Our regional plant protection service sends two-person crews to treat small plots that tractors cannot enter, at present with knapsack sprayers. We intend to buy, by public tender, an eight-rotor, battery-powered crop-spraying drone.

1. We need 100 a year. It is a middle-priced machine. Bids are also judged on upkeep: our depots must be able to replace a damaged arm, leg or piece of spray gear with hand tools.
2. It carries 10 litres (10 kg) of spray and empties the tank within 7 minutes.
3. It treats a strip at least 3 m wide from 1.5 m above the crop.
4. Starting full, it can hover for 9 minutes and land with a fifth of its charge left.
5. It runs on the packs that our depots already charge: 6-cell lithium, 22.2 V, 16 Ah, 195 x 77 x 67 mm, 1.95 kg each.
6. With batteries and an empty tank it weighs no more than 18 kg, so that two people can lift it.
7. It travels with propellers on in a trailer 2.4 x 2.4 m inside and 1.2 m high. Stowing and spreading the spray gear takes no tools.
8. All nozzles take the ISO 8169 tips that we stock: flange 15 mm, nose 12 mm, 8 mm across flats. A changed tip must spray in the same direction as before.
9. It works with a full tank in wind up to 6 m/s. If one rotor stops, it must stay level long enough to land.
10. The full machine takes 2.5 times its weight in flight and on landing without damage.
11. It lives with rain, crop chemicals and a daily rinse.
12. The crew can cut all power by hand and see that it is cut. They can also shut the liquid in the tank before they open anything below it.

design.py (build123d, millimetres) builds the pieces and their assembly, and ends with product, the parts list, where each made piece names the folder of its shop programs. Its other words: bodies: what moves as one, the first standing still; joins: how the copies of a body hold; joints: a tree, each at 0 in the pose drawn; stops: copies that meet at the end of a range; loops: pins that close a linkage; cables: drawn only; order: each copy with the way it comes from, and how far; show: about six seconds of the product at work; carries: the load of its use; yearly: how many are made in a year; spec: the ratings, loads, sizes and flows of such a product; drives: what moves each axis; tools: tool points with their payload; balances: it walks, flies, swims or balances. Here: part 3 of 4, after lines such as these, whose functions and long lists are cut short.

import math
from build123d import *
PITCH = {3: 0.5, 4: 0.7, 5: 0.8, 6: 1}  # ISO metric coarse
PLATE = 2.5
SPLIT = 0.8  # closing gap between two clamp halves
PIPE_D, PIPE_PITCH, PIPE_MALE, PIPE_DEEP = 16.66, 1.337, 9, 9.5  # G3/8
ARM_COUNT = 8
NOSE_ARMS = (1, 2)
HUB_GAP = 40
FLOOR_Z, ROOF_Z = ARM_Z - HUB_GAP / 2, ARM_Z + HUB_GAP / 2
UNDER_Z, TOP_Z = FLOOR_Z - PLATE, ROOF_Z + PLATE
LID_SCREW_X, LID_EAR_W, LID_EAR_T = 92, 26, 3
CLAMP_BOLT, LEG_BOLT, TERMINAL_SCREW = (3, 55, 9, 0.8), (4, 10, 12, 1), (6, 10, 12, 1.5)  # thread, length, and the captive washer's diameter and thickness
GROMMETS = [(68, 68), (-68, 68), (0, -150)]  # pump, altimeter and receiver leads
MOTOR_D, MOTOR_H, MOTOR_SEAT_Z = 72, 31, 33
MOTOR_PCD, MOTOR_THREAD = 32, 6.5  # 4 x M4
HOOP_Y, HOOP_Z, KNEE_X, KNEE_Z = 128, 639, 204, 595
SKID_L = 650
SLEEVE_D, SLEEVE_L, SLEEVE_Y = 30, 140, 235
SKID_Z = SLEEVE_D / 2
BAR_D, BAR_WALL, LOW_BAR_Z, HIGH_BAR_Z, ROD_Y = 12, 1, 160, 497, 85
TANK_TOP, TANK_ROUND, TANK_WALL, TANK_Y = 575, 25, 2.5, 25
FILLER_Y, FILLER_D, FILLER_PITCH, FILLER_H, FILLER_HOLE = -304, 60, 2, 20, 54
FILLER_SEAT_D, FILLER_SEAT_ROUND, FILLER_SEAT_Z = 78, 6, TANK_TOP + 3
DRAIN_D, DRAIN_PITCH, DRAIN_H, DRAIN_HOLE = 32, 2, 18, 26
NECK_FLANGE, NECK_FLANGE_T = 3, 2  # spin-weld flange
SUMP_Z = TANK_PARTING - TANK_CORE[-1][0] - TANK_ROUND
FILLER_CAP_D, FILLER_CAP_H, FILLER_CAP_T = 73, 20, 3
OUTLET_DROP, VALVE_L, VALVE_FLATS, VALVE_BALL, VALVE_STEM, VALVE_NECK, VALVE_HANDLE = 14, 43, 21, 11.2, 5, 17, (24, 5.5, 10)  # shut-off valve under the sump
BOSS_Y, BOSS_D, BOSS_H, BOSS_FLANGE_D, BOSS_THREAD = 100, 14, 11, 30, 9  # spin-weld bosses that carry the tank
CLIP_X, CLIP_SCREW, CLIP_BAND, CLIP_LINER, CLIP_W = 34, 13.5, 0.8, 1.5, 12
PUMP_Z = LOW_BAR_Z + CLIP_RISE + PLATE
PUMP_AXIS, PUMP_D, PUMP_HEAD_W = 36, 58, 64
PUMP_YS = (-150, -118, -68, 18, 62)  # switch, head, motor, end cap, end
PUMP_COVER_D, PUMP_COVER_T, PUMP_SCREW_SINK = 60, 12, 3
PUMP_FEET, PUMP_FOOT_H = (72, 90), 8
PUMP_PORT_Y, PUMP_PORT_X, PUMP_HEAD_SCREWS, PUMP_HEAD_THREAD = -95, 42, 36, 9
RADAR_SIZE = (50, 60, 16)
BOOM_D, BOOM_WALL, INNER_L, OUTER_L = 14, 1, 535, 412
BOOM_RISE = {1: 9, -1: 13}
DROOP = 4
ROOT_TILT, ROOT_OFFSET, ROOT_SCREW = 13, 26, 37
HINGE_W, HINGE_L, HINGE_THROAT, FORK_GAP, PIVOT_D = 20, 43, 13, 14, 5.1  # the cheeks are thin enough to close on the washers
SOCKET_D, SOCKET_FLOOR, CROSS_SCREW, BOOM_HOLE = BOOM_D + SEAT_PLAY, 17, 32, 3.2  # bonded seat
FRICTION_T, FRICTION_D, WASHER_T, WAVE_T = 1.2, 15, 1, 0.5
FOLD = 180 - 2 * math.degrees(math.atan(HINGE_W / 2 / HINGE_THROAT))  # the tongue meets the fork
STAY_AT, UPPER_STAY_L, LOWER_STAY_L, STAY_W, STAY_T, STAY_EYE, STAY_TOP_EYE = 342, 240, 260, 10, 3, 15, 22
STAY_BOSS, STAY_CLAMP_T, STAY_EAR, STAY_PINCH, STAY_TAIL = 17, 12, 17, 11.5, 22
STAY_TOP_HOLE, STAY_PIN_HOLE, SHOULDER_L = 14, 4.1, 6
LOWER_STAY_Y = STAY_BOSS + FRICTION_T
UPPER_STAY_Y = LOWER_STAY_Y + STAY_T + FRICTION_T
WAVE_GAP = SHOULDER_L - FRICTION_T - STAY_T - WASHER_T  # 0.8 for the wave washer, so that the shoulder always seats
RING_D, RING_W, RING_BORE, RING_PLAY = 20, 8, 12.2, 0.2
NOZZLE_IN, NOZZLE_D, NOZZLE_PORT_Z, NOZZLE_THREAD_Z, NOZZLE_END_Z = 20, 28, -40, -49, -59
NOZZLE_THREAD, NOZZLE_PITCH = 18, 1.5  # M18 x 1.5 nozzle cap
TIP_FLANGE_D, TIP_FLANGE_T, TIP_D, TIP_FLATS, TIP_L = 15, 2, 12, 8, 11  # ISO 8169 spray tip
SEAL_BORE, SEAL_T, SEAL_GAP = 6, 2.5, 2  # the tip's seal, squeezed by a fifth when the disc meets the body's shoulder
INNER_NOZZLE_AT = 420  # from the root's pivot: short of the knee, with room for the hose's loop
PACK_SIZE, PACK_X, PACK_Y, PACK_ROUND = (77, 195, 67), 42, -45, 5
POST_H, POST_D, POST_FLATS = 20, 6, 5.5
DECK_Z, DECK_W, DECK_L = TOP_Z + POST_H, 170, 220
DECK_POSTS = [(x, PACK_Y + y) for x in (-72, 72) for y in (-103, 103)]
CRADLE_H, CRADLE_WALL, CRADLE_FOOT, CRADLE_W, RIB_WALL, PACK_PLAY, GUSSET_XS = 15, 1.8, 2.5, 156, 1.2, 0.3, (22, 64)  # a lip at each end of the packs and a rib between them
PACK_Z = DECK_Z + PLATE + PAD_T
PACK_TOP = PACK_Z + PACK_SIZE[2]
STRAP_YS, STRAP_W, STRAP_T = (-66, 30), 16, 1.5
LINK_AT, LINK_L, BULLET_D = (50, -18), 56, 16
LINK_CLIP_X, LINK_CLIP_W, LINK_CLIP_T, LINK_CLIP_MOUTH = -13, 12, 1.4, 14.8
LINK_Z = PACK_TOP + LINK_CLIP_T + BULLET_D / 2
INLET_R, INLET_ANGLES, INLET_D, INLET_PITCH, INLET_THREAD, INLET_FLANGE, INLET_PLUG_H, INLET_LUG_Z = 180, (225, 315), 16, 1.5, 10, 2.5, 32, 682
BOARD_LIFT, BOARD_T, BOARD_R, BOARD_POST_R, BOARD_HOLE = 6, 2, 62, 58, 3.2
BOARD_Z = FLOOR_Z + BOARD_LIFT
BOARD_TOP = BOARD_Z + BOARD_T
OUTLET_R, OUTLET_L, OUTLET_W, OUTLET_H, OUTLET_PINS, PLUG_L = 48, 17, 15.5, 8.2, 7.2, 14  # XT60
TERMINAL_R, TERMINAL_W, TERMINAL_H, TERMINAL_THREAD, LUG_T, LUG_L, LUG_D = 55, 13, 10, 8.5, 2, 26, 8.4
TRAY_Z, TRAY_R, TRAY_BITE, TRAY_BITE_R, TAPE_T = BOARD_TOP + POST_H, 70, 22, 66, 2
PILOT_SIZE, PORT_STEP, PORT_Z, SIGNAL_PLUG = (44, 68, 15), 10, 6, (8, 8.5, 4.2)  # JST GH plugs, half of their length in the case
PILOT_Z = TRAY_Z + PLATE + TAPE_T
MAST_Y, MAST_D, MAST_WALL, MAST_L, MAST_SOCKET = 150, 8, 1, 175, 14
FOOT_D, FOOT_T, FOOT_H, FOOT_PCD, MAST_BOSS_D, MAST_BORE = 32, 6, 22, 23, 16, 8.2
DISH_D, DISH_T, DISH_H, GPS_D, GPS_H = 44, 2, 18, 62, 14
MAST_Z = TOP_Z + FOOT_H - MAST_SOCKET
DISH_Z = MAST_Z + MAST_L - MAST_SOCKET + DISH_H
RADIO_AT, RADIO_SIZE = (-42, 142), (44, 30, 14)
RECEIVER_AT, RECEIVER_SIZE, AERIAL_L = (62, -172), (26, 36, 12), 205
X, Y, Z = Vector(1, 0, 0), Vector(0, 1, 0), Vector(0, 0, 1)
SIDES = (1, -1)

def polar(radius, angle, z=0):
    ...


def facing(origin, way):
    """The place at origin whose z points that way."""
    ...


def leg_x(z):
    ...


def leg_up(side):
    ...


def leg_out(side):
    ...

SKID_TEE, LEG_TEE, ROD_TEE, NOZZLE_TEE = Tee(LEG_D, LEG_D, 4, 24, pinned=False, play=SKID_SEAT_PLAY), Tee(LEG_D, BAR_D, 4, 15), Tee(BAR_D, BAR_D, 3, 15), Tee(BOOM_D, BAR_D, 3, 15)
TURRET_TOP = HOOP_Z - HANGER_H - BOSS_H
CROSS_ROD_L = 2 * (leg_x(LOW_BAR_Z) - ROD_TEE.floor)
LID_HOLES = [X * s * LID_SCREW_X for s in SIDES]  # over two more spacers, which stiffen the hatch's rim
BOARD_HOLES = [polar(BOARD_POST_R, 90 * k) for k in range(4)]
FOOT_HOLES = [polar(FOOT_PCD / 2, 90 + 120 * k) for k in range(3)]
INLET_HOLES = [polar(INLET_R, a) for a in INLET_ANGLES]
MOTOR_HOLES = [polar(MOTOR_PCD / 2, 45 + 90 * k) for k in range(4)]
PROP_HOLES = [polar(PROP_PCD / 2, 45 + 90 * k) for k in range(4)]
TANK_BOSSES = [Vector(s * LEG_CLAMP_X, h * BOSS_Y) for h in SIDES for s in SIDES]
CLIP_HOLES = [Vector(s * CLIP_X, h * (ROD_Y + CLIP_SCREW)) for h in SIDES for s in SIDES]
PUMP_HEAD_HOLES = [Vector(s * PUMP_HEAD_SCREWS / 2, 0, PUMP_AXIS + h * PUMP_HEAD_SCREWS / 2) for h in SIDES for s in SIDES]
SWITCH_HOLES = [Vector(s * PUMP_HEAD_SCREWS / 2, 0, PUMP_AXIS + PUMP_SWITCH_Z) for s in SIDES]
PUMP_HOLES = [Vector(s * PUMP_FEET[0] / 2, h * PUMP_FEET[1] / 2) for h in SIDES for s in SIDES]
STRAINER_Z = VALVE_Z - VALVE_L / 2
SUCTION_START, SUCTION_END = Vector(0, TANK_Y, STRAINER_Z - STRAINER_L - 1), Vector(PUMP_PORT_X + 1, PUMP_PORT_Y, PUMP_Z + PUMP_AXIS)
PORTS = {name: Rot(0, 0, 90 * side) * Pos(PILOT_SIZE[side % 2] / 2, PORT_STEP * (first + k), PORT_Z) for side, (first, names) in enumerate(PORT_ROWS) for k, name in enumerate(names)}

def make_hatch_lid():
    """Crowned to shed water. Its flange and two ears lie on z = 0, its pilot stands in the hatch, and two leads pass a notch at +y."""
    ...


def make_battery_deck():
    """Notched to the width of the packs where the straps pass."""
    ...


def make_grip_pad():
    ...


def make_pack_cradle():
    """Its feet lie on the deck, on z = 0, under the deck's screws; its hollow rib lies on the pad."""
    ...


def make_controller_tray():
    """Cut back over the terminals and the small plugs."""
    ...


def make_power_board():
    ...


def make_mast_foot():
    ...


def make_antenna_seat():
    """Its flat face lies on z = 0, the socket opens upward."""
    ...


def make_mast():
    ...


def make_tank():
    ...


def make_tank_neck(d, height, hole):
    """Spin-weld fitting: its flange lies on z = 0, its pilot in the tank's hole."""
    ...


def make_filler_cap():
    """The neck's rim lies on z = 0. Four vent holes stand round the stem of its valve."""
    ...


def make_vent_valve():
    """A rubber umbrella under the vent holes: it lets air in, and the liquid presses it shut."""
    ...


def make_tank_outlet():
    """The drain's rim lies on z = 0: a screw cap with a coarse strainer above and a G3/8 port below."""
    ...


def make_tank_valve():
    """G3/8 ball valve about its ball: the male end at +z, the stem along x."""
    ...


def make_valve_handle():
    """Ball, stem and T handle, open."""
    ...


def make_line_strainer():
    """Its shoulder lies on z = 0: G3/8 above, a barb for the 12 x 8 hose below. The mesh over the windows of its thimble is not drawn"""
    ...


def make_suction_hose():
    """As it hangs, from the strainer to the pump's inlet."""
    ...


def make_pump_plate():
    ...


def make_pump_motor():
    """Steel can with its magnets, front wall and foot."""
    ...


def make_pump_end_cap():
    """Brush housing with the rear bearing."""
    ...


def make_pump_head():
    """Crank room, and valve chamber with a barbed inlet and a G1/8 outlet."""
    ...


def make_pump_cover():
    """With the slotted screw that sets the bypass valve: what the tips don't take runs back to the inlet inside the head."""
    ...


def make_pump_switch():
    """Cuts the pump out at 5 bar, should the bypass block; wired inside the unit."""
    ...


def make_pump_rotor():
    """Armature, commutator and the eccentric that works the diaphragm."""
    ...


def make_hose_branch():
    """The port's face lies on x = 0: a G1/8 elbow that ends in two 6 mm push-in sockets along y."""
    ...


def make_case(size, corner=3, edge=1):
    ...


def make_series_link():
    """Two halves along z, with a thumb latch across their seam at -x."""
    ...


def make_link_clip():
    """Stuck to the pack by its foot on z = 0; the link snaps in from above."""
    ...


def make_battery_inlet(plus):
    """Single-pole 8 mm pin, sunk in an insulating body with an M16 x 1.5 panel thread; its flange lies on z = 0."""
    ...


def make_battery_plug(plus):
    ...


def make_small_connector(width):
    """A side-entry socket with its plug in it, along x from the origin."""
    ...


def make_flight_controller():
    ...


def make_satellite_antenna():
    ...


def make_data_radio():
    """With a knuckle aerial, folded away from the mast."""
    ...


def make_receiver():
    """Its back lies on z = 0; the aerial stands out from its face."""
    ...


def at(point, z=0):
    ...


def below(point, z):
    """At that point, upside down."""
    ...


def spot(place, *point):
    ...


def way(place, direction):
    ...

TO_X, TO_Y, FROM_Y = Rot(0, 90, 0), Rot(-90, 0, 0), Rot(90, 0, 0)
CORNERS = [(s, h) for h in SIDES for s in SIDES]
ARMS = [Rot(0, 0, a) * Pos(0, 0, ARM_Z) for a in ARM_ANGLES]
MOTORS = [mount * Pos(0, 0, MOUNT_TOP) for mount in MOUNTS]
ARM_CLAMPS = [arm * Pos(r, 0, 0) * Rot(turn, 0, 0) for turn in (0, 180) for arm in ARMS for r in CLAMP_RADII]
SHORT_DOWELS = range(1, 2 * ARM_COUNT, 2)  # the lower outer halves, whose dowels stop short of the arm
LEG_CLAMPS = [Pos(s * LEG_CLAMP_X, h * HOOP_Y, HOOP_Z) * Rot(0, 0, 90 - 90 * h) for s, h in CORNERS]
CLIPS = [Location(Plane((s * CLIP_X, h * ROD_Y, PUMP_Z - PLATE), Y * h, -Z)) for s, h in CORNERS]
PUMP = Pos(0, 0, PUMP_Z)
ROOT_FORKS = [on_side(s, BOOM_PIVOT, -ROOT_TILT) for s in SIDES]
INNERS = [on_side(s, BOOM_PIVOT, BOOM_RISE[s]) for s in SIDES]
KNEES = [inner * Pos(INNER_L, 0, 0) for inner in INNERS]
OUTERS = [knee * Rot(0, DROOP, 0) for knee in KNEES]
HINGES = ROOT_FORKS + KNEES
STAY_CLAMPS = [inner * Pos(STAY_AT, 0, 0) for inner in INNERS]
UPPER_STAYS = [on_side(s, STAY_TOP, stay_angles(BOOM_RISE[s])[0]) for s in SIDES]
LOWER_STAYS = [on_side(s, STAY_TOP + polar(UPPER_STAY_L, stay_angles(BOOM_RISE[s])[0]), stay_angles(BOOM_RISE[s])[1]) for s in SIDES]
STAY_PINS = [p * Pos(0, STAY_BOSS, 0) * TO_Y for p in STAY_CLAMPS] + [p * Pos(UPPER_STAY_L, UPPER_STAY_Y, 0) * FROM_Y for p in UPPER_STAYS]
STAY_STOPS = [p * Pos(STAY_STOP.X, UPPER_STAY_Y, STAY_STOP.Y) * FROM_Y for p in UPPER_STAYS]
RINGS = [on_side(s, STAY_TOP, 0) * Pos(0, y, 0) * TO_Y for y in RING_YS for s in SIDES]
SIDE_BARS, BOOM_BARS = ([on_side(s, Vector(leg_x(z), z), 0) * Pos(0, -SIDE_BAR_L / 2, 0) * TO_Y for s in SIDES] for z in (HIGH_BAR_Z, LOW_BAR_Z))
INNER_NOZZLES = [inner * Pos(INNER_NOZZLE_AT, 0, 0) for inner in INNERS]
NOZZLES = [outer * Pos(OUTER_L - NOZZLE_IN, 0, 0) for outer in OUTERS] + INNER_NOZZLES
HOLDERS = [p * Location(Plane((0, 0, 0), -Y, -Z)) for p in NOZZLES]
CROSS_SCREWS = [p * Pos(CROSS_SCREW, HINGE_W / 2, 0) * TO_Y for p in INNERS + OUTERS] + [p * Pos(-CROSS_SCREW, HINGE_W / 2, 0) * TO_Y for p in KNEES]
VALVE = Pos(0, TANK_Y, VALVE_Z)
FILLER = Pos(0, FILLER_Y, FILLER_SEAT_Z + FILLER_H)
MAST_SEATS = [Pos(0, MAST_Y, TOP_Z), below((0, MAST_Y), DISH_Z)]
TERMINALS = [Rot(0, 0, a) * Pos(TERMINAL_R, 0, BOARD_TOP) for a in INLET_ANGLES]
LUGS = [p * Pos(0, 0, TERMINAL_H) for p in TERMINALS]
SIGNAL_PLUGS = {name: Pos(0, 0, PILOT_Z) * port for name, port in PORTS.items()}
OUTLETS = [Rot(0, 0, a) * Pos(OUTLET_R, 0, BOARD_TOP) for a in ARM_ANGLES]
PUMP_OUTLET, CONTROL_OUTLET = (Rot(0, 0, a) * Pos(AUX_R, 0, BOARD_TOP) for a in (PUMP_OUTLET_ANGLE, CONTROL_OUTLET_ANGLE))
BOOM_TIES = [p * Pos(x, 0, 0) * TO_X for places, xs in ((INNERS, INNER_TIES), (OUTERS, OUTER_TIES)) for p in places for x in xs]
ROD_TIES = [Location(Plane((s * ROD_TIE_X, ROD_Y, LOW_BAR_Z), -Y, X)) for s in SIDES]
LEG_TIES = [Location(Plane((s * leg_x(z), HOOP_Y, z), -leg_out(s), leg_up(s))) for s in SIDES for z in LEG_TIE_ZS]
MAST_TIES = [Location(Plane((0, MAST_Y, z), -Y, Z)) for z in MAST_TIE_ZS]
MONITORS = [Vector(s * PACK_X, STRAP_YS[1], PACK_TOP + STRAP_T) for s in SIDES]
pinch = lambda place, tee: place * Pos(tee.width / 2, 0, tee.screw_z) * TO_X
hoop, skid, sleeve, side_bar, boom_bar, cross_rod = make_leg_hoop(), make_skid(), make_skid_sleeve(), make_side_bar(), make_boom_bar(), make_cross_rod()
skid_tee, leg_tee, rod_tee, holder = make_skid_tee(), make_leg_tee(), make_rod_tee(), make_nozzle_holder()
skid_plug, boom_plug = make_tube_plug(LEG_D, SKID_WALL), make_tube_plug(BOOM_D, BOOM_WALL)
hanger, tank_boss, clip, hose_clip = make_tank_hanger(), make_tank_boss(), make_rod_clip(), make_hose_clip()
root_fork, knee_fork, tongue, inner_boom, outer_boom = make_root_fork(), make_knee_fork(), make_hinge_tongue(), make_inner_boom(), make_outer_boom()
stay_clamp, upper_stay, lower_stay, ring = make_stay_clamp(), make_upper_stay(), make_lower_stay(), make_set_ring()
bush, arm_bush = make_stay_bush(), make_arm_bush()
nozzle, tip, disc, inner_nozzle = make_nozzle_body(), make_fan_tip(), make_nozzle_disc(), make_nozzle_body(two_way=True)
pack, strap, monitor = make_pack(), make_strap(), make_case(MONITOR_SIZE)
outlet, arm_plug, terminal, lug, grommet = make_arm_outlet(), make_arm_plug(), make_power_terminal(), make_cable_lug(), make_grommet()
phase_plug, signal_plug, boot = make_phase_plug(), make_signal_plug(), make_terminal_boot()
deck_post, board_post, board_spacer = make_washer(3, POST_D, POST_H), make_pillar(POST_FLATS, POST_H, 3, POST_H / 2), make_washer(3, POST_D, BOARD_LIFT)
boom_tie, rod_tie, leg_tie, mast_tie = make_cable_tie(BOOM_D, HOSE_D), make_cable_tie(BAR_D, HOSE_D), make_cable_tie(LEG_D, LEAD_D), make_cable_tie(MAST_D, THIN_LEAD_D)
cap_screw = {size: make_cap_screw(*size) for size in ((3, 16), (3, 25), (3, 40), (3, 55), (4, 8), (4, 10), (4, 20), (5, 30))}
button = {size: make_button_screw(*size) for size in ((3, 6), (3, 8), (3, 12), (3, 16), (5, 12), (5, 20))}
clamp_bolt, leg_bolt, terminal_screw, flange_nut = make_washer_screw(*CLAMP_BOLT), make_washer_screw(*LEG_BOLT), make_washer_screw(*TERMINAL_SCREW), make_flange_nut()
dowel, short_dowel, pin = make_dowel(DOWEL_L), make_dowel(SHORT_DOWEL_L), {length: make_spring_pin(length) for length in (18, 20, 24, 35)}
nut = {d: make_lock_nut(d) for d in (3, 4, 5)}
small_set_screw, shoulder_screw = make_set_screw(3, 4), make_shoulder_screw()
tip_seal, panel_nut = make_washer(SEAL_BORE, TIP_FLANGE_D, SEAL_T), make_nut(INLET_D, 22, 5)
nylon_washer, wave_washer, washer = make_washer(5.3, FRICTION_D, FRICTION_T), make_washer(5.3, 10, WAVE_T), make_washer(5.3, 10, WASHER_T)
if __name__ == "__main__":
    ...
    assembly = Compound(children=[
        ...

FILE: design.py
        *[Pos(s * leg_x(SKID_Z), h * SLEEVE_Y - SLEEVE_L / 2, SKID_Z) * TO_Y * sleeve for s, h in CORNERS],  # Skid sleeve
        *[facing((s * leg_x(SKID_Z), h * SKID_L / 2, SKID_Z), Y * h) * skid_plug for s, h in CORNERS],  # Skid plug
        *[p * side_bar for p in SIDE_BARS],  # Side bar
        *[p * boom_bar for p in BOOM_BARS],  # Boom bar
        *[Pos(-CROSS_ROD_L / 2, h * ROD_Y, LOW_BAR_Z) * TO_X * cross_rod for h in SIDES],  # Cross rod

        make_tank(),  # Tank-1
        Pos(0, FILLER_Y, FILLER_SEAT_Z) * make_tank_neck(FILLER_D, FILLER_H, FILLER_HOLE),  # Filler neck-1
        below((0, TANK_Y), SUMP_Z) * make_tank_neck(DRAIN_D, DRAIN_H, DRAIN_HOLE),  # Drain neck-1
        FILLER * make_filler_cap(),  # Filler cap-1
        FILLER * make_vent_valve(),  # Vent valve-1
        Pos(0, TANK_Y, SUMP_Z - DRAIN_H) * make_tank_outlet(),  # Tank outlet-1
        VALVE * make_tank_valve(),  # Tank valve-1
        VALVE * make_valve_handle(),  # Valve handle-1
        Pos(0, TANK_Y, STRAINER_Z) * make_line_strainer(),  # Line strainer-1
        *[at(p, TURRET_TOP) * tank_boss for p in TANK_BOSSES],  # Tank boss
        *[p * hanger for p in LEG_CLAMPS],  # Tank hanger
        *[at(p, HOOP_Z - SPLIT / 2) * button[5, 20] for p in TANK_BOSSES],  # Tank screw
        *[p * clip for p in CLIPS],  # Rod clip
        Pos(0, 0, PUMP_Z - PLATE) * make_pump_plate(),  # Pump plate-1
        *[at(p, PUMP_Z) * button[5, 12] for p in CLIP_HOLES],  # Clip screw
        *[below(p, PUMP_Z - PLATE - 2 * CLIP_BAND) * nut[5] for p in CLIP_HOLES],  # Clip nut
        PUMP * make_pump_motor(),  # Pump motor-1
        PUMP * make_pump_end_cap(),  # Pump end cap-1
        PUMP * make_pump_head(),  # Pump head-1
        PUMP * make_pump_cover(),  # Pump cover-1
        PUMP * make_pump_switch(),  # Pump switch-1
        *[PUMP * at(p + Y * PUMP_YS[0]) * FROM_Y * cap_screw[3, 40] for p in SWITCH_HOLES],  # Switch screw
        PUMP * make_pump_rotor(),  # Pump rotor-1
        *[PUMP * at(p + Y * (PUMP_YS[1] + PUMP_SCREW_SINK)) * FROM_Y * cap_screw[3, 55] for p in PUMP_HEAD_HOLES],  # Head screw
        *[at(p, PUMP_Z + PUMP_FOOT_H) * cap_screw[4, 20] for p in PUMP_HOLES],  # Pump screw
        *[below(p, PUMP_Z - PLATE) * nut[4] for p in PUMP_HOLES],  # Pump nut
        PUMP * Pos(-PUMP_PORT_X, PUMP_PORT_Y, PUMP_AXIS) * make_hose_branch(),  # Hose branch-1
        make_suction_hose(),  # Suction hose-1
        *[facing(end + out * 3, out) * hose_clip for end, out in ((SUCTION_START, -Z), (SUCTION_END, X))],  # Hose clip
        below((0, 0), PUMP_Z - PLATE) * make_case(RADAR_SIZE, 6, 3),  # Radar altimeter-1

        *[p * root_fork for p in ROOT_FORKS],  # Root fork
        *[p * Pos(-ROOT_SCREW, 0, HINGE_W / 2) * cap_screw[4, 20] for p in ROOT_FORKS],  # Fork screw
        *[p * Pos(-ROOT_OFFSET, 0, 0) * pin[20] for p in ROOT_FORKS],  # Fork pin
        *[p * tongue for p in INNERS + OUTERS],  # Hinge tongue
        *[p * knee_fork for p in KNEES],  # Knee fork
        *[p * Pos(0, s * FORK_GAP / 2, 0) * facing((0, 0, 0), -Y * s) * nylon_washer for p in HINGES for s in SIDES],  # Friction washer
        *[p * Pos(0, HINGE_W / 2, 0) * TO_Y * cap_screw[5, 30] for p in HINGES],  # Hinge bolt
        *[p * Pos(0, -HINGE_W / 2, 0) * FROM_Y * washer for p in HINGES],  # Hinge washer
        *[p * Pos(0, -HINGE_W / 2 - WASHER_T, 0) * FROM_Y * nut[5] for p in HINGES],  # Hinge nut
        *[p * Pos(SOCKET_FLOOR, 0, 0) * TO_X * inner_boom for p in INNERS],  # Inner boom
        *[p * Pos(SOCKET_FLOOR, 0, 0) * TO_X * outer_boom for p in OUTERS],  # Outer boom
        *[p * cap_screw[3, 25] for p in CROSS_SCREWS],  # Cross screw
        *[p * below((0, 0), -HINGE_W) * nut[3] for p in CROSS_SCREWS],  # Cross nut
        *[p * Pos(OUTER_L, 0, 0) * TO_X * boom_plug for p in OUTERS],  # Boom plug
        *[p * stay_clamp for p in STAY_CLAMPS],  # Stay clamp
        *[p * Pos(0, -STAY_PINCH, HINGE_W / 2) * cap_screw[3, 16] for p in STAY_CLAMPS],  # Stay clamp screw
        *[place * pin[20] for place in STAY_CLAMPS + [p * TO_X for p in HOLDERS]],  # Boom pin
        *[p * Pos(0, UPPER_STAY_Y + STAY_T, 0) * FROM_Y * upper_stay for p in UPPER_STAYS],  # Upper stay
        *[p * Pos(0, LOWER_STAY_Y + STAY_T, 0) * FROM_Y * lower_stay for p in LOWER_STAYS],  # Lower stay
        *[p * Pos(0, UPPER_STAY_Y, 0) * TO_Y * bush for p in UPPER_STAYS],  # Stay bush
        *[p * shoulder_screw for p in STAY_PINS],  # Stay pin
        *[p * nylon_washer for p in STAY_PINS],  # Stay washer
        *[p * Pos(0, 0, FRICTION_T + STAY_T) * washer for p in STAY_PINS],  # Spring seat
        *[p * Pos(0, 0, SHOULDER_L - (WAVE_GAP + WAVE_T) / 2) * wave_washer for p in STAY_PINS],  # Wave washer
        *[p * cap_screw[4, 10] for p in STAY_STOPS],  # Stop screw
        *[p * below((0, 0), -STAY_T) * nut[4] for p in STAY_PINS[2:] + STAY_STOPS],  # Stay nut
        *[p * Pos(0, 0, -RING_W / 2) * ring for p in RINGS],  # Set ring
        *[p * TO_X * pin[20] for p in RINGS],  # Ring pin
        *[p * holder for p in HOLDERS],  # Nozzle holder
        *[pinch(p, NOZZLE_TEE) * cap_screw[3, 16] for p in HOLDERS],  # Holder screw
        *[p * nozzle for p in NOZZLES[:2]],  # Nozzle body
        *[p * Pos(0, 0, NOZZLE_END_Z - (SEAL_GAP + SEAL_T) / 2) * tip_seal for p in NOZZLES],  # Tip seal
        *[p * Pos(0, 0, NOZZLE_END_Z - SEAL_GAP) * tip for p in NOZZLES],  # Fan tip
        *[p * Pos(0, 0, NOZZLE_END_Z - SEAL_GAP - TIP_FLANGE_T) * disc for p in NOZZLES],  # Nozzle disc
        *[p * inner_nozzle for p in INNER_NOZZLES],  # Inner nozzle
        *[p * boom_tie for p in BOOM_TIES],  # Boom tie
        *[p * rod_tie for p in ROD_TIES],  # Rod tie
        *[p * leg_tie for p in LEG_TIES],  # Leg tie

        *[at(p, FLOOR_Z) * board_spacer for p in BOARD_HOLES],  # Board spacer
        Pos(0, 0, BOARD_Z) * make_power_board(),  # Power board-1
        *[below(p, UNDER_Z) * button[3, 16] for p in BOARD_HOLES],  # Board screw
        *[p * outlet for p in OUTLETS],  # Arm outlet
        *[p * Pos(OUTLET_L, 0, 0) * arm_plug for p in OUTLETS],  # Arm plug
        *[p * terminal for p in TERMINALS],  # Power terminal
        *[p * lug for p in LUGS],  # Cable lug
        *[p * Pos(0, 0, LUG_T) * terminal_screw for p in LUGS],  # Terminal screw
        *[p * boot for p in TERMINALS],  # Terminal boot
        PUMP_OUTLET * make_small_connector(10),  # Pump connector-1
        CONTROL_OUTLET * make_small_connector(12),  # Control connector-1
        *[at(p, BOARD_TOP) * board_post for p in BOARD_HOLES],  # Board post
        Pos(0, 0, TRAY_Z) * make_controller_tray(),  # Controller tray-1
        *[at(p, TRAY_Z + PLATE) * button[3, 8] for p in BOARD_HOLES],  # Tray screw
        Pos(0, 0, TRAY_Z + PLATE) * make_case((PILOT_SIZE[0] - 4, PILOT_SIZE[1] - 8, TAPE_T), 3, 0),  # Damping tape-1
        Pos(0, 0, PILOT_Z) * make_flight_controller(),  # Flight controller-1
        *[p * signal_plug for p in SIGNAL_PLUGS.values()],  # Signal plug
        Pos(0, 0, TOP_Z) * make_hatch_lid(),  # Hatch lid-1
        *[at(p, TOP_Z + LID_EAR_T) * button[3, 12] for p in LID_HOLES],  # Lid screw
        below(RECEIVER_AT, UNDER_Z) * make_receiver(),  # Receiver-1
        at(RADIO_AT, TOP_Z) * make_data_radio(),  # Data radio-1
        MAST_SEATS[0] * make_mast_foot(),  # Mast foot-1
        *[below(p + Y * MAST_Y, ROOF_Z) * button[3, 8] for p in FOOT_HOLES],  # Foot screw
        Pos(0, MAST_Y, MAST_Z) * make_mast(),  # Mast-1
        MAST_SEATS[1] * make_antenna_seat(),  # Antenna seat-1

        *[p * Pos(MAST_D / 2 + 4, 0, h - MAST_SOCKET / 2) * TO_X * small_set_screw for p, h in zip(MAST_SEATS, (FOOT_H, DISH_H))],  # Mast screw
        Pos(0, MAST_Y, DISH_Z) * make_satellite_antenna(),  # Satellite antenna-1
        *[p * mast_tie for p in MAST_TIES],  # Mast tie
        at(INLET_HOLES[0], TOP_Z) * make_battery_inlet(plus=True),  # Plus inlet-1
        at(INLET_HOLES[1], TOP_Z) * make_battery_inlet(plus=False),  # Minus inlet-1
        *[below(p, ROOF_Z) * panel_nut for p in INLET_HOLES],  # Inlet nut
        at(INLET_HOLES[0], TOP_Z + INLET_FLANGE) * make_battery_plug(plus=True),  # Plus plug-1
        at(INLET_HOLES[1], TOP_Z + INLET_FLANGE) * make_battery_plug(plus=False),  # Minus plug-1
        *[at(p, TOP_Z) * deck_post for p in DECK_POSTS],  # Deck post
        Pos(0, 0, DECK_Z) * make_battery_deck(),  # Battery deck-1
        *[below(p, ROOF_Z) * button[3, 8] for p in DECK_POSTS],  # Deck screw
        Pos(0, PACK_Y, DECK_Z + PLATE) * make_grip_pad(),  # Grip pad-1
        Pos(0, PACK_Y, DECK_Z + PLATE) * make_pack_cradle(),  # Pack cradle-1
        *[at(p, DECK_Z + PLATE + CRADLE_FOOT) * button[3, 12] for p in DECK_POSTS],  # Cradle screw
        *[Pos(s * PACK_X, PACK_Y, PACK_Z) * pack for s in SIDES],  # Battery pack
        *[Pos(0, y, DECK_Z) * strap for y in STRAP_YS],  # Battery strap
        *[at(p) * monitor for p in MONITORS],  # Cell monitor
        at(LINK_AT, PACK_TOP) * Pos(LINK_CLIP_X, 0, 0) * make_link_clip(),  # Link clip-1
        at(LINK_AT, LINK_Z) * TO_X * make_series_link(),  # Series link-1
    ])


# ---- The product ----
STAINLESS = "stainless steel"
ALLOY, STRONG_ALLOY, LAMINATE = "aluminium 6061-T6", "aluminium 7075-T6", "phenolic laminate"
BLACK, CARBON, SHEET = "black anodised", "#55575b paint", "#8f939a plastic"
MOTOR = "brushless outrunner motor 6215, 170 KV, 50 V, 32 A, shaft 8"
PUMP_UNIT = "DC motor with diaphragm pump head and bypass valve set to 3 bar, 12 V 30 W, 2.5 l/min"
BULLET = "shrouded anti-spark bullet connector 8 mm, 200 A, 300 A for 30 s"
TANK_CAP = "tank cap M60 x 2 with FKM gasket and one-way vent"
TANK_VALVE = "mini ball valve G3/8, male to female, T handle, PP with FKM seals, 10 bar"
HALVES, POLE_KEYS = ("right", "left"), (("Plus", "round"), ("Minus", "square"))


def made(name, material, finish, **more):
    return {"folder": name.lower().replace(" ", "_"), "material": material, "finish": finish, **more}


def bought(what, material, finish, grams, **more):
    return {"bought": what, "material": material, "finish": finish, "grams": grams, **more}


def standard(what):
    return {"bought": what, "finish": STAINLESS}


def washer_screw(size, washer, finish, grams):
    d, length, washer_d, washer_t = size
    return bought(f"stainless socket cap screw M{d} x {length} with captive {washer} {washer_d} x {washer_t}", STAINLESS, finish, grams, threads=[thread(True, d, PITCH[d], (0, 0, 0), Z * (washer_t - length))])


def thread(male, d, pitch, start, end):
    return {"male": male, "d": d, "pitch": pitch, "from": Vector(start), "to": Vector(end)}


def copies(name, *numbers):
    return [f"{name}-{n}" for n in numbers]


def run(name, count, k=0):
    """The k-th batch of count copies."""
    return copies(name, *range(k * count + 1, (k + 1) * count + 1))


def put(names, direction, travel=40):
    return {"put": [names] if isinstance(names, str) else names, "from": direction, "travel": travel}


def wound(names):
    return {"put": names, "in_place": "tied"}


PIECES = {
    **{name: made(name, LAMINATE, SHEET) for name in ("Lower plate", "Upper plate", "Pump plate")},
    **{name: made(name, LAMINATE, "black plastic") for name in ("Battery deck", "Controller tray")},
    "Arm tube": made("Arm tube", STRONG_ALLOY, CARBON),
    **{name: made(name, ALLOY, BLACK) for name in ("Leg hoop", "Skid", "Cross rod", "Mast")},
    **{name: made(name, STRONG_ALLOY, BLACK) for name in ("Side bar", "Boom bar", "Inner boom", "Outer boom", "Upper stay", "Lower stay")},  # these take the knocks; boom and stays are hard anodised against the spray
    **{name: made(name, ALLOY, BLACK) for name in ("Arm clamp", "Leg clamp", "Hub spacer", "Motor mount", "Tank hanger", "Skid tee", "Leg tee", "Rod tee", "Root fork", "Knee fork",
                                                   "Hinge tongue", "Stay clamp", "Set ring", "Nozzle holder", "Mast foot")},
    "Nose motor mount": made("Motor mount", ALLOY, "#d8323c anodised"),
    **{name: made("Mount cover", "aluminium 5052-H32", finish) for name, finish in (("Mount cover", BLACK), ("Nose mount cover", "#d8323c anodised"))},
    "Black propeller cap": made("Propeller cap", ALLOY, BLACK),
    "Silver propeller cap": made("Propeller cap", ALLOY, "aluminium"),
    "Antenna seat": made("Antenna seat", ALLOY, "aluminium"),
    **{name: made(name, "PA12", "black plastic") for name in ("Hatch lid", "Pack cradle")},
    "Tank": made("Tank", "HDPE", "#e6e4de plastic"),
    "Nozzle disc": made("Nozzle disc", "acetal (POM)", "#85888d plastic"),
    "Skid sleeve": made("Skid sleeve", "foam", "#54464a foam"),
    "Grip pad": made("Grip pad", "rubber EPDM", "black rubber"),
    "Power board": made("Power board", "FR4", "black"),

    "Motor base": bought(MOTOR, "aluminium 7075", BLACK, 48, threads=[thread(False, 4, PITCH[4], p, p + Z * MOTOR_THREAD) for p in MOTOR_HOLES]),
    "Motor stator": bought(MOTOR, "copper on silicon steel", "copper", 160),
    "Motor bearing": bought(MOTOR, "bearing steel", "steel", 4),
    "Motor bell": bought(MOTOR, "aluminium and steel", "#2b2b2d anodised", 115, threads=[thread(False, 3, PITCH[3], p + Z * MOTOR_SEAT_Z, p + Z * (MOTOR_H - 4)) for p in PROP_HOLES]),
    "Anticlockwise propeller": bought("carbon propeller 22 x 7, anticlockwise", "carbon fibre", "#a6a9b3 plastic", 42),
    "Clockwise propeller": bought("carbon propeller 22 x 7, clockwise", "carbon fibre", "#a6a9b3 plastic", 42),
    "Speed controller": bought("brushless speed controller 6-12S, 50 V 40 A, potted, with MR60 socket and current telemetry", "aluminium and epoxy", "#26303a plastic", 38),
    "Phase plug": bought("MR60 cable plug, 3 poles, 60 A peak", "PA6 and brass", "yellow plastic", 4),
    "Signal plug": bought("JST GH cable plug, 6 poles, latching", "PA6 and brass", "white plastic", 0.2),
    "Pump motor": bought(PUMP_UNIT, "steel", "#c9ccca paint", 250, threads=[thread(False, 3, PITCH[3], p + Y * PUMP_YS[2], p + Y * (PUMP_YS[2] + PUMP_HEAD_THREAD)) for p in PUMP_HEAD_HOLES]),
    "Pump end cap": bought(PUMP_UNIT, "PA6-GF30", "#77787a plastic", 50),
    "Pump head": bought(PUMP_UNIT, "PP", "#b9bbb8 plastic", 80, threads=[thread(False, 9.7, 0.907, (-PUMP_PORT_X, PUMP_PORT_Y, PUMP_AXIS), (8 - PUMP_PORT_X, PUMP_PORT_Y, PUMP_AXIS))]),
    "Pump cover": bought(PUMP_UNIT, "PP", "black plastic", 30, threads=[thread(False, 3, PITCH[3], p + Y * PUMP_YS[1], p + Y * (PUMP_YS[1] + PUMP_HEAD_THREAD)) for p in SWITCH_HOLES]),
    "Pump switch": bought(PUMP_UNIT, "PP", "black plastic", 25),
    "Pump rotor": bought(PUMP_UNIT, "copper on silicon steel", "copper", 170),
    "Hose branch": bought("push-in branch elbow G1/8 with FKM sealing ring, 2 x 6 mm tube, 10 bar", "PBT", "black plastic", 16, threads=[thread(True, 9.7, 0.907, (0, 0, 0), (7, 0, 0))]),
    "Filler neck": bought("spin-weld tank neck M60 x 2", "HDPE", "#e6e4de plastic", 20, threads=[thread(True, FILLER_D, FILLER_PITCH, Z * FILLER_H, Z * NECK_FLANGE_T)]),
    "Drain neck": bought("spin-weld tank neck M32 x 2", "HDPE", "#e6e4de plastic", 8, threads=[thread(True, DRAIN_D, DRAIN_PITCH, Z * DRAIN_H, Z * NECK_FLANGE_T)]),
    "Filler cap": bought(TANK_CAP, "PP", "#58b4ee plastic", 26, threads=[thread(False, FILLER_D, FILLER_PITCH, (0, 0, 0), (0, 0, FILLER_CAP_T - FILLER_CAP_H))]),
    "Vent valve": bought(TANK_CAP, "rubber FKM", "#58b4ee rubber", 0.5),
    "Tank outlet": bought("tank outlet M32 x 2 to G3/8, with FKM gasket and coarse strainer", "PP", "white plastic", 11,
                          threads=[thread(False, DRAIN_D, DRAIN_PITCH, (0, 0, 0), (0, 0, 14)), thread(False, PIPE_D, PIPE_PITCH, -Z * OUTLET_DROP, Z * (PIPE_DEEP - OUTLET_DROP))]),
    "Tank valve": bought(TANK_VALVE, "PP", "white plastic", 14, threads=[thread(True, PIPE_D, PIPE_PITCH, Z * VALVE_L / 2, Z * (VALVE_L / 2 - PIPE_MALE)), thread(False, PIPE_D, PIPE_PITCH, -Z * VALVE_L / 2, Z * (PIPE_DEEP - VALVE_L / 2))]),
    "Valve handle": bought(TANK_VALVE, "PP", "white plastic", 3),
    "Line strainer": bought("in-line strainer G3/8 to 8 mm barb, 100 mesh stainless screen, FKM seal", "PP", "clear", 14, threads=[thread(True, PIPE_D, PIPE_PITCH, Z * PIPE_MALE, (0, 0, 0))]),
    "Tank boss": bought("spin-weld boss, flange 30, with blind stainless insert M5", "HDPE", "#e6e4de plastic", 5, threads=[thread(False, 5, PITCH[5], Z * BOSS_H, Z * (BOSS_H - BOSS_THREAD))]),
    "Suction hose": bought("chemical hose 12 x 8, soft TPE, 265 long", "TPE", "clear", 16, flexible=True),
    "Hose clip": bought("spring band hose clip 12 mm, stainless", STAINLESS, STAINLESS, 1.9, flexible=True),
    "Tip seal": bought("flat nozzle seal 6 x 15 x 2.5, FKM", "rubber FKM", "black rubber", 0.6),
    "Nozzle body": bought("spray nozzle body with anti-drip valve, 6 mm push-in, M18 x 1.5", "acetal (POM)", "black plastic", 22,
                          threads=[thread(True, NOZZLE_THREAD, NOZZLE_PITCH, (0, 0, NOZZLE_END_Z), (0, 0, NOZZLE_THREAD_Z))]),
    "Fan tip": bought("flat fan spray tip ISO 110-01, 0.4 l/min at 3 bar", "acetal (POM)", "#85888d plastic", 1),
    "Inner nozzle": bought("two-way spray nozzle body with anti-drip valve, 2 x 6 mm push-in, M18 x 1.5", "acetal (POM)", "black plastic", 24,
                           threads=[thread(True, NOZZLE_THREAD, NOZZLE_PITCH, (0, 0, NOZZLE_END_Z), (0, 0, NOZZLE_THREAD_Z))]),
    "Rod clip": bought("P-clip 12 mm, band 12 wide, rubber-lined stainless steel, M5", STAINLESS, "black rubber", 7),
    "Arm bush": bought("ribbed tube end bush for tube dia. 30 x 0.8, bore 25", "TPE", "black rubber", 1.5),
    "Skid plug": bought("ribbed tube end plug for tube dia. 18 x 1", "TPE", "black rubber", 1.5),
    "Boom plug": bought("ribbed tube end plug for tube dia. 14 x 1", "TPE", "black rubber", 1),
    "Grommet": bought("push-in rubber grommet for a 16 mm hole, 16 x 12, 2.5 mm panel", "rubber", "black rubber", 1.2, flexible=True),
    **{name: bought("cable tie 3.6 x 140, nylon, black", "pa66", "black plastic", 0.5, flexible=True) for name in ("Boom tie", "Mast tie")},
    "Leg tie": bought("cable tie 3.6 x 200, nylon, black", "pa66", "black plastic", 0.5, flexible=True),
    "Rod tie": bought("cable tie 3.6 x 140, nylon, natural", "pa66", "white plastic", 0.5, flexible=True),
    "Battery pack": bought("lithium polymer battery pack 6S 22.2 V 16 Ah 15C, with balance lead", "lithium polymer", "#dfe6ee plastic", 1950),
    "Cell monitor": bought("6S cell monitor for the balance lead, with thermistor and alarm", "ABS", "white plastic", 16),
    "Battery strap": bought("hook-and-loop battery strap 16 x 550", "fabric", "#7d8087 fabric", 8, flexible=True),
    "Series link": bought(BULLET + ", keyed pair with thumb latch", "PA6 and brass", "#e0403c plastic", 28),
    "Link clip": bought("self-adhesive cable clip 16 mm, nylon", "pa66", "white plastic", 1.5, flexible=True),
    **{f"{pole} inlet": bought(f"{BULLET}, panel pin M16 x 1.5, {key} key", "PA6 and brass", "#e0403c plastic", 14, threads=[thread(True, INLET_D, INLET_PITCH, (0, 0, 0), -Z * INLET_THREAD)]) for pole, key in POLE_KEYS},
    **{f"{pole} plug": bought(f"{BULLET}, cable socket, {key} key", "PA6 and brass", "#e0403c plastic", 14) for pole, key in POLE_KEYS},
    "Inlet nut": bought("panel nut M16 x 1.5, nylon", "pa66", "black plastic", 1.3, threads=[thread(False, INLET_D, INLET_PITCH, (0, 0, 0), (0, 0, 5))]),
    "Arm outlet": bought("XT60PW-F board socket, 2 poles, 60 A", "PA6 and brass", "yellow plastic", 4),
    "Arm plug": bought("XT60 cable plug, 2 poles, 60 A", "PA6 and brass", "yellow plastic", 4),
    "Power terminal": bought("press-fit power terminal M6, 13 x 13, 25 pins, 250 A continuous", "brass", "tin", 13, threads=[thread(False, 6, PITCH[6], Z * TERMINAL_H, Z * (TERMINAL_H - TERMINAL_THREAD))]),
    "Terminal screw": washer_screw(TERMINAL_SCREW, "conical spring washer", STAINLESS, 6),  # 3.9 N m
    "Terminal boot": bought("silicone terminal boot for an M6 lug", "silicone", "black rubber", 2),
    "Cable lug": bought("tubular cable lug 16 mm2, M6", "copper", "tin", 6),
    "Pump connector": bought("XT30PW board socket with plug, 2 poles, 15 A", "PA6 and brass", "yellow plastic", 3),
    "Control connector": bought("JST XH board socket with plug, 4 poles, 3 A", "PA6 and brass", "white plastic", 1),
    "Flight controller": bought("flight controller 5 V 2.5 W, with gyroscopes, accelerometers, barometer and ten outputs, splash-proof", "aluminium", "aluminium", 60),
    "Damping tape": bought("double-sided damping foam pad 40 x 60 x 2", "foam", "grey foam", 1),
    "Satellite antenna": bought("GNSS antenna with compass, 5 V 0.5 W", "ASA", "white plastic", 35),
    "Data radio": bought("data radio 5 V 1 W with aerial", "ABS", "#3a3c40 plastic", 28),
    "Receiver": bought("radio control receiver 5 V 0.3 W with whip aerial", "ABS", "black plastic", 22),
    "Radar altimeter": bought("radar altimeter 24 GHz, 5 V 1.2 W, sealed", "ASA", "#77787a plastic", 55),
    "Board post": bought("hexagon standoff M3 x 20, female-female, 5.5 across flats, aluminium", "aluminium", "plain aluminium", 1.1, threads=[thread(False, 3, PITCH[3], (0, 0, 0), (0, 0, POST_H))]),
    "Deck post": bought("aluminium round spacer M3 x 20, threaded, outside 6", "aluminium", "plain aluminium", 1.21, threads=[thread(False, 3, PITCH[3], (0, 0, 0), (0, 0, POST_H))]),
    "Board spacer": bought("aluminium round spacer M3 x 6, threaded, outside 6", "aluminium", "plain aluminium", 0.36, threads=[thread(False, 3, PITCH[3], (0, 0, 0), (0, 0, BOARD_LIFT))]),
    "Stay bush": bought("flanged polymer plain bush 12 x 14 x 4", "acetal (POM)", "dark grey plastic", 0.5),
    "Stay pin": bought("shoulder screw 5 x 6, M4, stainless", STAINLESS, STAINLESS, 3.4, threads=[thread(True, 4, PITCH[4], (0, 0, -2), (0, 0, -8))]),
    **{name: bought("plastic washer M5, 5.3 x 15 x 1.2, wide, nylon", "pa66", "white nylon", 0.21) for name in ("Friction washer", "Stay washer")},
    "Clamp bolt": washer_screw(CLAMP_BOLT, "washer", "blackened steel", 3.8),
    "Leg bolt": washer_screw(LEG_BOLT, "washer", "blackened steel", 2.7),
    "Clamp nut": bought("stainless flange nut M3 with nylon insert, flange 8", STAINLESS, "blackened steel", 0.7, threads=[thread(False, 3, PITCH[3], (0, 0, 0), (0, 0, 4.8))]),
    **{name: bought(f"slotted spring pin ISO 8752 3 x {length}, stainless", STAINLESS, STAINLESS, round(0.033 * length, 2), flexible=True)
       for name, length in (("Mount pin", 35), ("Leg pin", 24), ("Rod pin", 18), ("Fork pin", 20), ("Boom pin", 20), ("Ring pin", 20))},
    # Screws in tapped metal, the terminals' apart, go in with medium thread locker, which is not listed as a join
    **{name: standard(what) for what, names in {
        "ISO4762 M3x16": ("Mount screw", "Rod screw", "Stay clamp screw", "Holder screw"),
        "ISO4762 M3x25": ("Cross screw",),
        "ISO4762 M3x40": ("Switch screw",),
        "ISO4762 M3x55": ("Head screw",),
        "ISO4762 M4x8": ("Motor screw",),
        "ISO4762 M4x10": ("Stop screw",),
        "ISO4762 M4x20": ("Tee screw", "Pump screw", "Fork screw", "Hanger screw"),
        "ISO4762 M5x30": ("Hinge bolt",),
        "ISO7380 M3x6": ("Cover screw",),
        "ISO7380 M3x8": ("Spacer screw", "Tray screw", "Foot screw", "Deck screw"),
        "ISO7380 M3x12": ("Cradle screw", "Lid screw"),
        "ISO7380 M3x16": ("Propeller screw", "Board screw"),
        "ISO7380 M5x12": ("Clip screw",),
        "ISO7380 M5x20": ("Tank screw",),
        "ISO2338 4x6": ("Clamp dowel",),
        "ISO2338 4x10": ("Arm dowel", "Leg dowel"),
        "ISO4026 M3x4": ("Mast screw",),
        "ISO10511 M3": ("Cross nut",),
        "ISO10511 M4": ("Pump nut", "Stay nut"),
        "ISO7040 M5": ("Clip nut", "Hinge nut"),
        "ISO7089 M5": ("Hinge washer", "Spring seat"),
        "DIN137 M5": ("Wave washer",),
    }.items() for name in names},
}


def arm_parts(k):
    """Mount, cover, propeller and cap of the k-th arm."""
    nose = k in NOSE_ARMS
    n = NOSE_ARMS.index(k) + 1 if nose else k + 1 - sum(j < k for j in NOSE_ARMS)
    return (f"{'Nose motor mount' if nose else 'Motor mount'}-{n}", f"{'Nose mount cover' if nose else 'Mount cover'}-{n}",
            f"{'Clockwise' if k % 2 else 'Anticlockwise'} propeller-{k // 2 + 1}", f"{'Silver' if k % 2 else 'Black'} propeller cap-{k // 2 + 1}")


def dowel_of(k):
    """The dowel in the k-th arm clamp."""
    return f"Clamp dowel-{SHORT_DOWELS.index(k) + 1}" if k in SHORT_DOWELS else f"Arm dowel-{k + 1 - sum(j < k for j in SHORT_DOWELS)}"


def pinned(pin, *names):
    return [[pin, name, "press"] for name in names]


BODIES, JOINS, JOINTS, DRIVES, STOPS, LOOPS = {"frame": []}, [], [], [], [], []
JOINS += [[dowel_of(k), f"Arm clamp-{k + 1}", "press"] for k in range(len(ARM_CLAMPS))]
for k in range(ARM_COUNT):
    n, rotor = k + 1, f"rotor {k + 1}"
    mount_name, cover_name, propeller_name, cap_name = arm_parts(k)
    BODIES[rotor] = [f"Motor bell-{n}", propeller_name, cap_name, *run("Propeller screw", 4, k)]
    # The dowels turn the arm's moment into push and pull in the two plates, so the clamps need not grip hard: their bolts take 0.5 N m
    JOINS += [[f"Arm tube-{n}", name, "clamp"] for name in (mount_name, *run("Arm clamp", 2, k), *run("Arm clamp", 2, k + ARM_COUNT))]
    JOINS += [[f"Speed controller-{n}", cover_name, "glue"], [f"Arm outlet-{n}", "Power board-1", "solder"], [f"Arm bush-{n}", f"Arm tube-{n}", "press"]]
    JOINS += pinned(f"Mount pin-{n}", mount_name, f"Arm tube-{n}")
    JOINS += [[f"Arm plug-{n}", f"Arm outlet-{n}", "press"], [f"Phase plug-{n}", f"Speed controller-{n}", "press"]]  # held by their sprung contacts and pulled by hand
    JOINTS.append({"name": rotor, "type": "hinge", "on": "frame", "moves": rotor, "at": MOTORS[k].position, "axis": Z})
    DRIVES.append({"joint": rotor, "by": [f"Motor stator-{n}", f"Motor bell-{n}"], "rated": 1.0, "peak": 1.7, "speed": 30000})

BODIES["pump rotor"] = ["Pump rotor-1"]
JOINTS.append({"name": "pump", "type": "hinge", "on": "frame", "moves": "pump rotor", "at": (0, 0, PUMP_Z + PUMP_AXIS), "axis": Y})
DRIVES.append({"joint": "pump", "by": ["Pump motor-1", "Pump rotor-1"], "rated": 0.07, "peak": 0.12, "speed": 18000})  # 2.5 A and 4.3 A

BODIES["valve handle"] = ["Valve handle-1"]
JOINTS.append({"name": "tank valve", "type": "hinge", "on": "frame", "moves": "valve handle", "at": VALVE.position, "axis": -X, "range": [0, 90]})

for i, (s, h) in enumerate(CORNERS):
    n, hoop_name, side = i + 1, f"Leg hoop-{i // 2 + 1}", i % 2 + 1
    JOINS += [[hoop_name, name, "clamp"] for name in (f"Skid tee-{n}", *copies("Leg tee", n, n + 4), f"Leg clamp-{n}", f"Tank hanger-{n}")]
    JOINS += pinned(f"Leg dowel-{n}", f"Leg clamp-{n}") + pinned(f"Rod pin-{n}", f"Rod tee-{n}", f"Boom bar-{side}") + pinned(f"Ring pin-{n}", f"Set ring-{n}", f"Side bar-{side}")
    JOINS += [join for m in (n, n + 4) for join in pinned(f"Leg pin-{m}", f"Leg tee-{m}", hoop_name)]
    JOINS += [[f"Skid-{side}", f"Skid tee-{n}", "clamp"], [f"Side bar-{side}", f"Leg tee-{n}", "clamp"], [f"Boom bar-{side}", f"Leg tee-{n + 4}", "clamp"],
              [f"Boom bar-{side}", f"Rod tee-{n}", "clamp"], [f"Cross rod-{i // 2 + 1}", f"Rod tee-{n}", "clamp"], [f"Cross rod-{i // 2 + 1}", f"Rod clip-{n}", "clamp"],
              [f"Skid sleeve-{n}", f"Skid-{side}", "press"], [f"Skid plug-{n}", f"Skid-{side}", "press"], [f"Leg tie-{n}", "Leg hoop-1", "tie"]]

for i, (s, half) in enumerate(zip(SIDES, HALVES)):
    n, axis = i + 1, -Y * s
    inner, outer, upper, lower = (f"{half} {part}" for part in ("inner boom", "outer boom", "upper stay", "lower stay"))
    BODIES[inner] = [f"Hinge tongue-{n}", f"Inner boom-{n}", f"Knee fork-{n}", *copies("Cross screw", n, n + 4), *copies("Cross nut", n, n + 4), f"Inner nozzle-{n}", f"Stay clamp-{n}", *copies("Boom pin", n, n + 4),
                     f"Nozzle holder-{n + 2}", f"Holder screw-{n + 2}", f"Tip seal-{n + 2}", f"Fan tip-{n + 2}", f"Nozzle disc-{n + 2}",
                     f"Stay clamp screw-{n}", f"Stay pin-{n}", f"Stay washer-{n}", f"Spring seat-{n}", f"Wave washer-{n}", *run("Boom tie", 2, i), *run("Friction washer", 2, i + 2),
                     f"Hinge bolt-{n + 2}", f"Hinge washer-{n + 2}", f"Hinge nut-{n + 2}"]
    BODIES[outer] = [f"Hinge tongue-{n + 2}", f"Outer boom-{n}", f"Cross screw-{n + 2}", f"Cross nut-{n + 2}", f"Boom plug-{n}", f"Nozzle holder-{n}", f"Holder screw-{n}", f"Nozzle body-{n}",
                     f"Boom pin-{n + 2}", f"Tip seal-{n}", f"Fan tip-{n}", f"Nozzle disc-{n}", *run("Boom tie", 2, i + 2)]
    BODIES[upper] = [f"Upper stay-{n}", f"Stay bush-{n}", f"Stay pin-{n + 2}", f"Stay washer-{n + 2}", f"Spring seat-{n + 2}", f"Wave washer-{n + 2}", f"Stop screw-{n}", *copies("Stay nut", n, n + 2)]
    BODIES[lower] = [f"Lower stay-{n}"]
    spread, folded = BOOM_RISE[1] - BOOM_RISE[s], round(FOLD - ROOT_TILT - BOOM_RISE[s] - 0.05, 1)
    knee_folded = round(FOLD + DROOP - 0.05, 1)
    JOINTS += [  # 2.6 N m on a hinge nut gives 6 N m of friction, three times what the boom's weight asks
        {"name": f"{half} boom", "type": "hinge", "on": "frame", "moves": inner, "at": INNERS[i].position, "axis": axis, "range": [spread, folded], "holds_by": [f"Friction washer-{2 * n}", f"Hinge tongue-{n}"]},
        {"name": f"{half} knee", "type": "hinge", "on": inner, "moves": outer, "at": KNEES[i].position, "axis": axis, "range": [0, knee_folded], "holds_by": [f"Friction washer-{2 * n + 4}", f"Hinge tongue-{n + 2}"]},
        # The stay's pivots swing only as far as the boom takes them, and have no range of their own here
        {"name": f"{half} stay top", "type": "hinge", "on": "frame", "moves": upper, "at": spot(UPPER_STAYS[i], 0, UPPER_STAY_Y, 0), "axis": axis},
        {"name": f"{half} stay middle", "type": "hinge", "on": upper, "moves": lower, "at": spot(LOWER_STAYS[i], 0, LOWER_STAY_Y, 0), "axis": axis},
    ]
    LOOPS.append({"between": [lower, inner], "at": spot(STAY_CLAMPS[i], 0, LOWER_STAY_Y, 0), "axis": axis})
    STOPS += [{"joint": f"{half} boom", "at": folded, "between": [f"Hinge tongue-{n}", f"Root fork-{n}"]},
              {"joint": f"{half} boom", "at": spread, "between": [f"Lower stay-{n}", f"Stop screw-{n}"]},
              *[{"joint": f"{half} knee", "at": end, "between": [f"Hinge tongue-{n + 2}", f"Knee fork-{n}"]} for end in (0, knee_folded)]]
    JOINS += [[f"Root fork-{n}", f"Boom bar-{n}", "clamp"], [f"Stay clamp-{n}", f"Inner boom-{n}", "clamp"], [f"Inner boom-{n}", f"Hinge tongue-{n}", "glue"], [f"Inner boom-{n}", f"Knee fork-{n}", "glue"],
              [f"Outer boom-{n}", f"Hinge tongue-{n + 2}", "glue"], [f"Nozzle holder-{n}", f"Outer boom-{n}", "clamp"], [f"Nozzle holder-{n}", f"Nozzle body-{n}", "clamp"],
              [f"Nozzle holder-{n + 2}", f"Inner boom-{n}", "clamp"], [f"Nozzle holder-{n + 2}", f"Inner nozzle-{n}", "clamp"],
              [f"Boom plug-{n}", f"Outer boom-{n}", "press"], [f"Stay bush-{n}", f"Upper stay-{n}", "press"], [f"Rod tie-{n}", "Cross rod-1", "tie"],
              *[[name, f"Inner boom-{n}", "tie"] for name in run("Boom tie", 2, i)], *[[name, f"Outer boom-{n}", "tie"] for name in run("Boom tie", 2, i + 2)],
              [f"Power terminal-{n}", "Power board-1", "press"], [f"Terminal boot-{n}", f"Power terminal-{n}", "press"], [f"Mast tie-{n}", "Mast-1", "tie"], [f"Hose clip-{n}", "Suction hose-1", "clamp"]]
    JOINS += [[f"Battery strap-{n}", name, "tie"] for name in ("Battery deck-1", "Battery pack-1", "Battery pack-2")]  # drawn tight and closed by hook and loop
    JOINS += pinned(f"Fork pin-{n}", f"Root fork-{n}", f"Boom bar-{n}") + pinned(f"Boom pin-{n}", f"Stay clamp-{n}", f"Inner boom-{n}") + pinned(f"Boom pin-{n + 2}", f"Nozzle holder-{n}", f"Outer boom-{n}") + pinned(f"Boom pin-{n + 4}", f"Nozzle holder-{n + 2}", f"Inner boom-{n}")

JOINS += [["Pump connector-1", "Power board-1", "solder"], ["Control connector-1", "Power board-1", "solder"], ["Damping tape-1", "Controller tray-1", "glue"], ["Flight controller-1", "Damping tape-1", "glue"],
          ["Grip pad-1", "Battery deck-1", "glue"], *[[name, "Lower plate-1", "snap"] for name in run("Grommet", len(GROMMETS))],
          ["Suction hose-1", "Line strainer-1", "press"], ["Suction hose-1", "Pump head-1", "press"]]
# Double-sided foam tape, which is not drawn
JOINS += [["Receiver-1", "Lower plate-1", "glue"], ["Data radio-1", "Upper plate-1", "glue"], ["Radar altimeter-1", "Pump plate-1", "glue"], ["Satellite antenna-1", "Antenna seat-1", "glue"],
          ["Link clip-1", "Battery pack-1", "glue"], *[[name, "Battery strap-2", "glue"] for name in run("Cell monitor", 2)]]
JOINS += [[name, "Tank-1", "weld"] for name in ("Filler neck-1", "Drain neck-1", *run("Tank boss", 4))]  # spin-welded by friction, with no filler
JOINS += [[f"{pole} plug-1", f"{pole} inlet-1", "press"] for pole, _ in POLE_KEYS]  # held by their sprung contacts and pulled by hand
JOINS += [[name, "Flight controller-1", "press"] for name in run("Signal plug", len(PORTS))]  # their latches are not drawn
JOINS += [["Series link-1", "Link clip-1", "snap"]]


# ---- Order of assembly ----
def hoop_steps(j):
    steps = [{"put": [f"Leg hoop-{j + 1}"]}]
    for n, s in zip((2 * j + 1, 2 * j + 2), SIDES):
        steps += [put(f"Leg tee-{n}", -leg_up(s), HIGH_BAR_Z), put(f"Leg pin-{n}", leg_out(s), 30), put(f"Leg tee-{n + 4}", -leg_up(s), LOW_BAR_Z), put(f"Leg pin-{n + 4}", leg_out(s), 30), put(f"Skid tee-{n}", -leg_up(s))]
    return steps


def rod_steps(j):
    return [{"put": [f"Cross rod-{j + 1}"]}] + [step for n, s in zip((2 * j + 1, 2 * j + 2), SIDES) for step in (put(f"Rod clip-{n}", X * s, CROSS_ROD_L / 2), put(f"Rod tee-{n}", X * s))]


def arm_steps(k):
    n, (mount_name, cover_name, _, _), out, side = k + 1, arm_parts(k), way(ARMS[k], X), way(ARMS[k], Y)
    return [{"put": [mount_name]}, put(f"Arm tube-{n}", -out, 45), put(f"Mount pin-{n}", side), put(f"Mount screw-{n}", side, 30), put(f"Arm bush-{n}", -out, 15),
            put([f"Motor base-{n}", f"Motor stator-{n}", *run("Motor bearing", 2, k), f"Motor bell-{n}"], Z), put(run("Motor screw", 4, k), -Z, 50),
            {"group": f"cover {n}", "steps": [{"put": [cover_name]}, put(f"Speed controller-{n}", Z), put(f"Phase plug-{n}", out, 10)]}, put(f"@cover {n}", -Z, 20), put(run("Cover screw", 3, k), -Z, 15)]


def clamp_steps(clamp, dowel, back, direction):
    """A clamp's half gets its dowel from the back, and is then put in place."""
    return [{"group": clamp.lower(), "steps": [{"put": [clamp]}, put(dowel, back, 20)]}, put(f"@{clamp.lower()}", direction, 25)]


def through_hatch(name, angle, lift, inward, pull=0):
    """Down through the hatch, then out under the upper plate."""
    return {"put": [name], "path": [*([polar(pull, angle)] if pull else []), Z * lift, polar(-inward, angle), Z * HUB_GAP]}


def hinge_steps(j, out):
    side = way(HINGES[j], Y)
    return [put(run("Friction washer", 2, j), out, 30), put(f"Hinge bolt-{j + 1}", side), put(f"Hinge washer-{j + 1}", -side, 15), put(f"Hinge nut-{j + 1}", -side, 15)]


def pin_steps(j, out):
    return [{"group": f"stay pin {j + 1}", "steps": [{"put": [f"Stay pin-{j + 1}"]}, put(f"Wave washer-{j + 1}", -out, 20), put(f"Spring seat-{j + 1}", -out, 20)]}]


def nozzle_steps(k, body, side, up):
    """The nozzle's body goes into the k-th holder, then the tip with its seal and hand nut."""
    return [put(body, -up, 25), put(f"Holder screw-{k}", -side, 20), *[put(f"{name}-{k}", -up, 20) for name in ("Tip seal", "Fan tip", "Nozzle disc")]]


def boom_steps(i):
    n, side, out, tip_way, up = i + 1, Y * SIDES[i], way(INNERS[i], X), way(OUTERS[i], X), way(OUTERS[i], Z)
    inner = [{"put": [f"Inner boom-{n}"]}, put(f"Stay clamp-{n}", out, INNER_L - STAY_AT), put([f"Boom pin-{n}", f"Stay clamp screw-{n}"], way(INNERS[i], Z), 25), put(f"Nozzle holder-{n + 2}", out, INNER_L - INNER_NOZZLE_AT),
             put(f"Boom pin-{n + 4}", side, 25), put(f"Hinge tongue-{n}", -out), put(f"Knee fork-{n}", out),
             put(copies("Cross screw", n, n + 4), side), put(copies("Cross nut", n, n + 4), -side, 12), *nozzle_steps(n + 2, f"Inner nozzle-{n}", side, way(INNERS[i], Z))]
    outer = [{"put": [f"Outer boom-{n}"]}, put(f"Hinge tongue-{n + 2}", -tip_way), put(f"Cross screw-{n + 2}", side), put(f"Cross nut-{n + 2}", -side, 12), put(f"Nozzle holder-{n}", tip_way),
             put(f"Boom pin-{n + 2}", side, 25), put(f"Boom plug-{n}", tip_way, 20), *nozzle_steps(n, f"Nozzle body-{n}", side, up)]
    return [{"group": f"inner boom {n}", "steps": inner}, put(f"@inner boom {n}", out), *hinge_steps(i, -Z),
            {"group": f"outer boom {n}", "steps": outer}, put(f"@outer boom {n}", tip_way), *hinge_steps(i + 2, Z),
            put(f"Stop screw-{n}", -side, 15), put(f"Stay nut-{n + 2}", side, 12),
            put(f"Lower stay-{n}", way(LOWER_STAYS[i], Z)), put(copies("Stay washer", n, n + 2), way(LOWER_STAYS[i], Z), 25),
            *pin_steps(i, side), put(f"@stay pin {n}", side, 20), *pin_steps(i + 2, -side), put(f"@stay pin {n + 2}", -side, 20), put(f"Stay nut-{n}", side, 12)]


ORDER = [
    {"group": "far hoop", "steps": hoop_steps(0)}, {"put": ["@far hoop"]},
    put([*run("Side bar", 2), *run("Boom bar", 2)], -Y, 30),
    {"group": "far rod", "steps": rod_steps(0)}, put("@far rod", -Y, 2 * HOOP_Y), put(run("Rod pin", 2), Z, 25),
    put(run("Root fork", 2), -Y, HOOP_Y), *[put(f"Fork pin-{i + 1}", way(p, Z), 25) for i, p in enumerate(ROOT_FORKS)],
    {"group": "near rod", "steps": rod_steps(1)}, put("@near rod", -Y, 50), put(run("Rod pin", 2, 1), Z, 25),
    put(copies("Set ring", 3, 2), -Y, 150),
    *[step for n, s in enumerate(SIDES, 1) for step in ({"group": f"upper stay {n}", "steps": [{"put": [f"Upper stay-{n}"]}, put(f"Stay bush-{n}", -Y * s, 10)]}, put(f"@upper stay {n}", -Y, 150))],
    put(copies("Set ring", 1, 4), -Y, 150), *[put(f"Ring pin-{i + 1}", way(p, X), 25) for i, p in enumerate(RINGS)],
    {"group": "near hoop", "steps": hoop_steps(1)}, put("@near hoop", -Y, 30),
    put(run("Skid", 2), -Y, SKID_L),
    *[step for h, ns in zip(SIDES, ((1, 2), (3, 4))) for step in (put(copies("Skid sleeve", *ns), Y * h, 170), put(copies("Skid plug", *ns), Y * h, 20))],
    *[put(copies("Tee screw", *range(i + 1, 13, 2)), leg_out(s), 25) for i, s in enumerate(SIDES)],
    put(run("Rod screw", 4), Z, 20),
    *[put(f"Fork screw-{i + 1}", way(p, Z), 25) for i, p in enumerate(ROOT_FORKS)],
    put("Pump plate-1", Z, 20), put(run("Clip screw", 4), Z, 20), put(run("Clip nut", 4), -Z, 15),
    put(["Pump motor-1", "Pump end cap-1", "Pump head-1", "Pump cover-1", "Pump rotor-1"], Z), put(run("Head screw", 4), -Y, 60), put("Pump switch-1", -Y, 15), put(run("Switch screw", 2), -Y, 60),
    put(run("Pump screw", 4), Z, 25), put(run("Pump nut", 4), -Z, 15),
    put("Hose branch-1", -X, 15), put("Radar altimeter-1", -Z, 20),
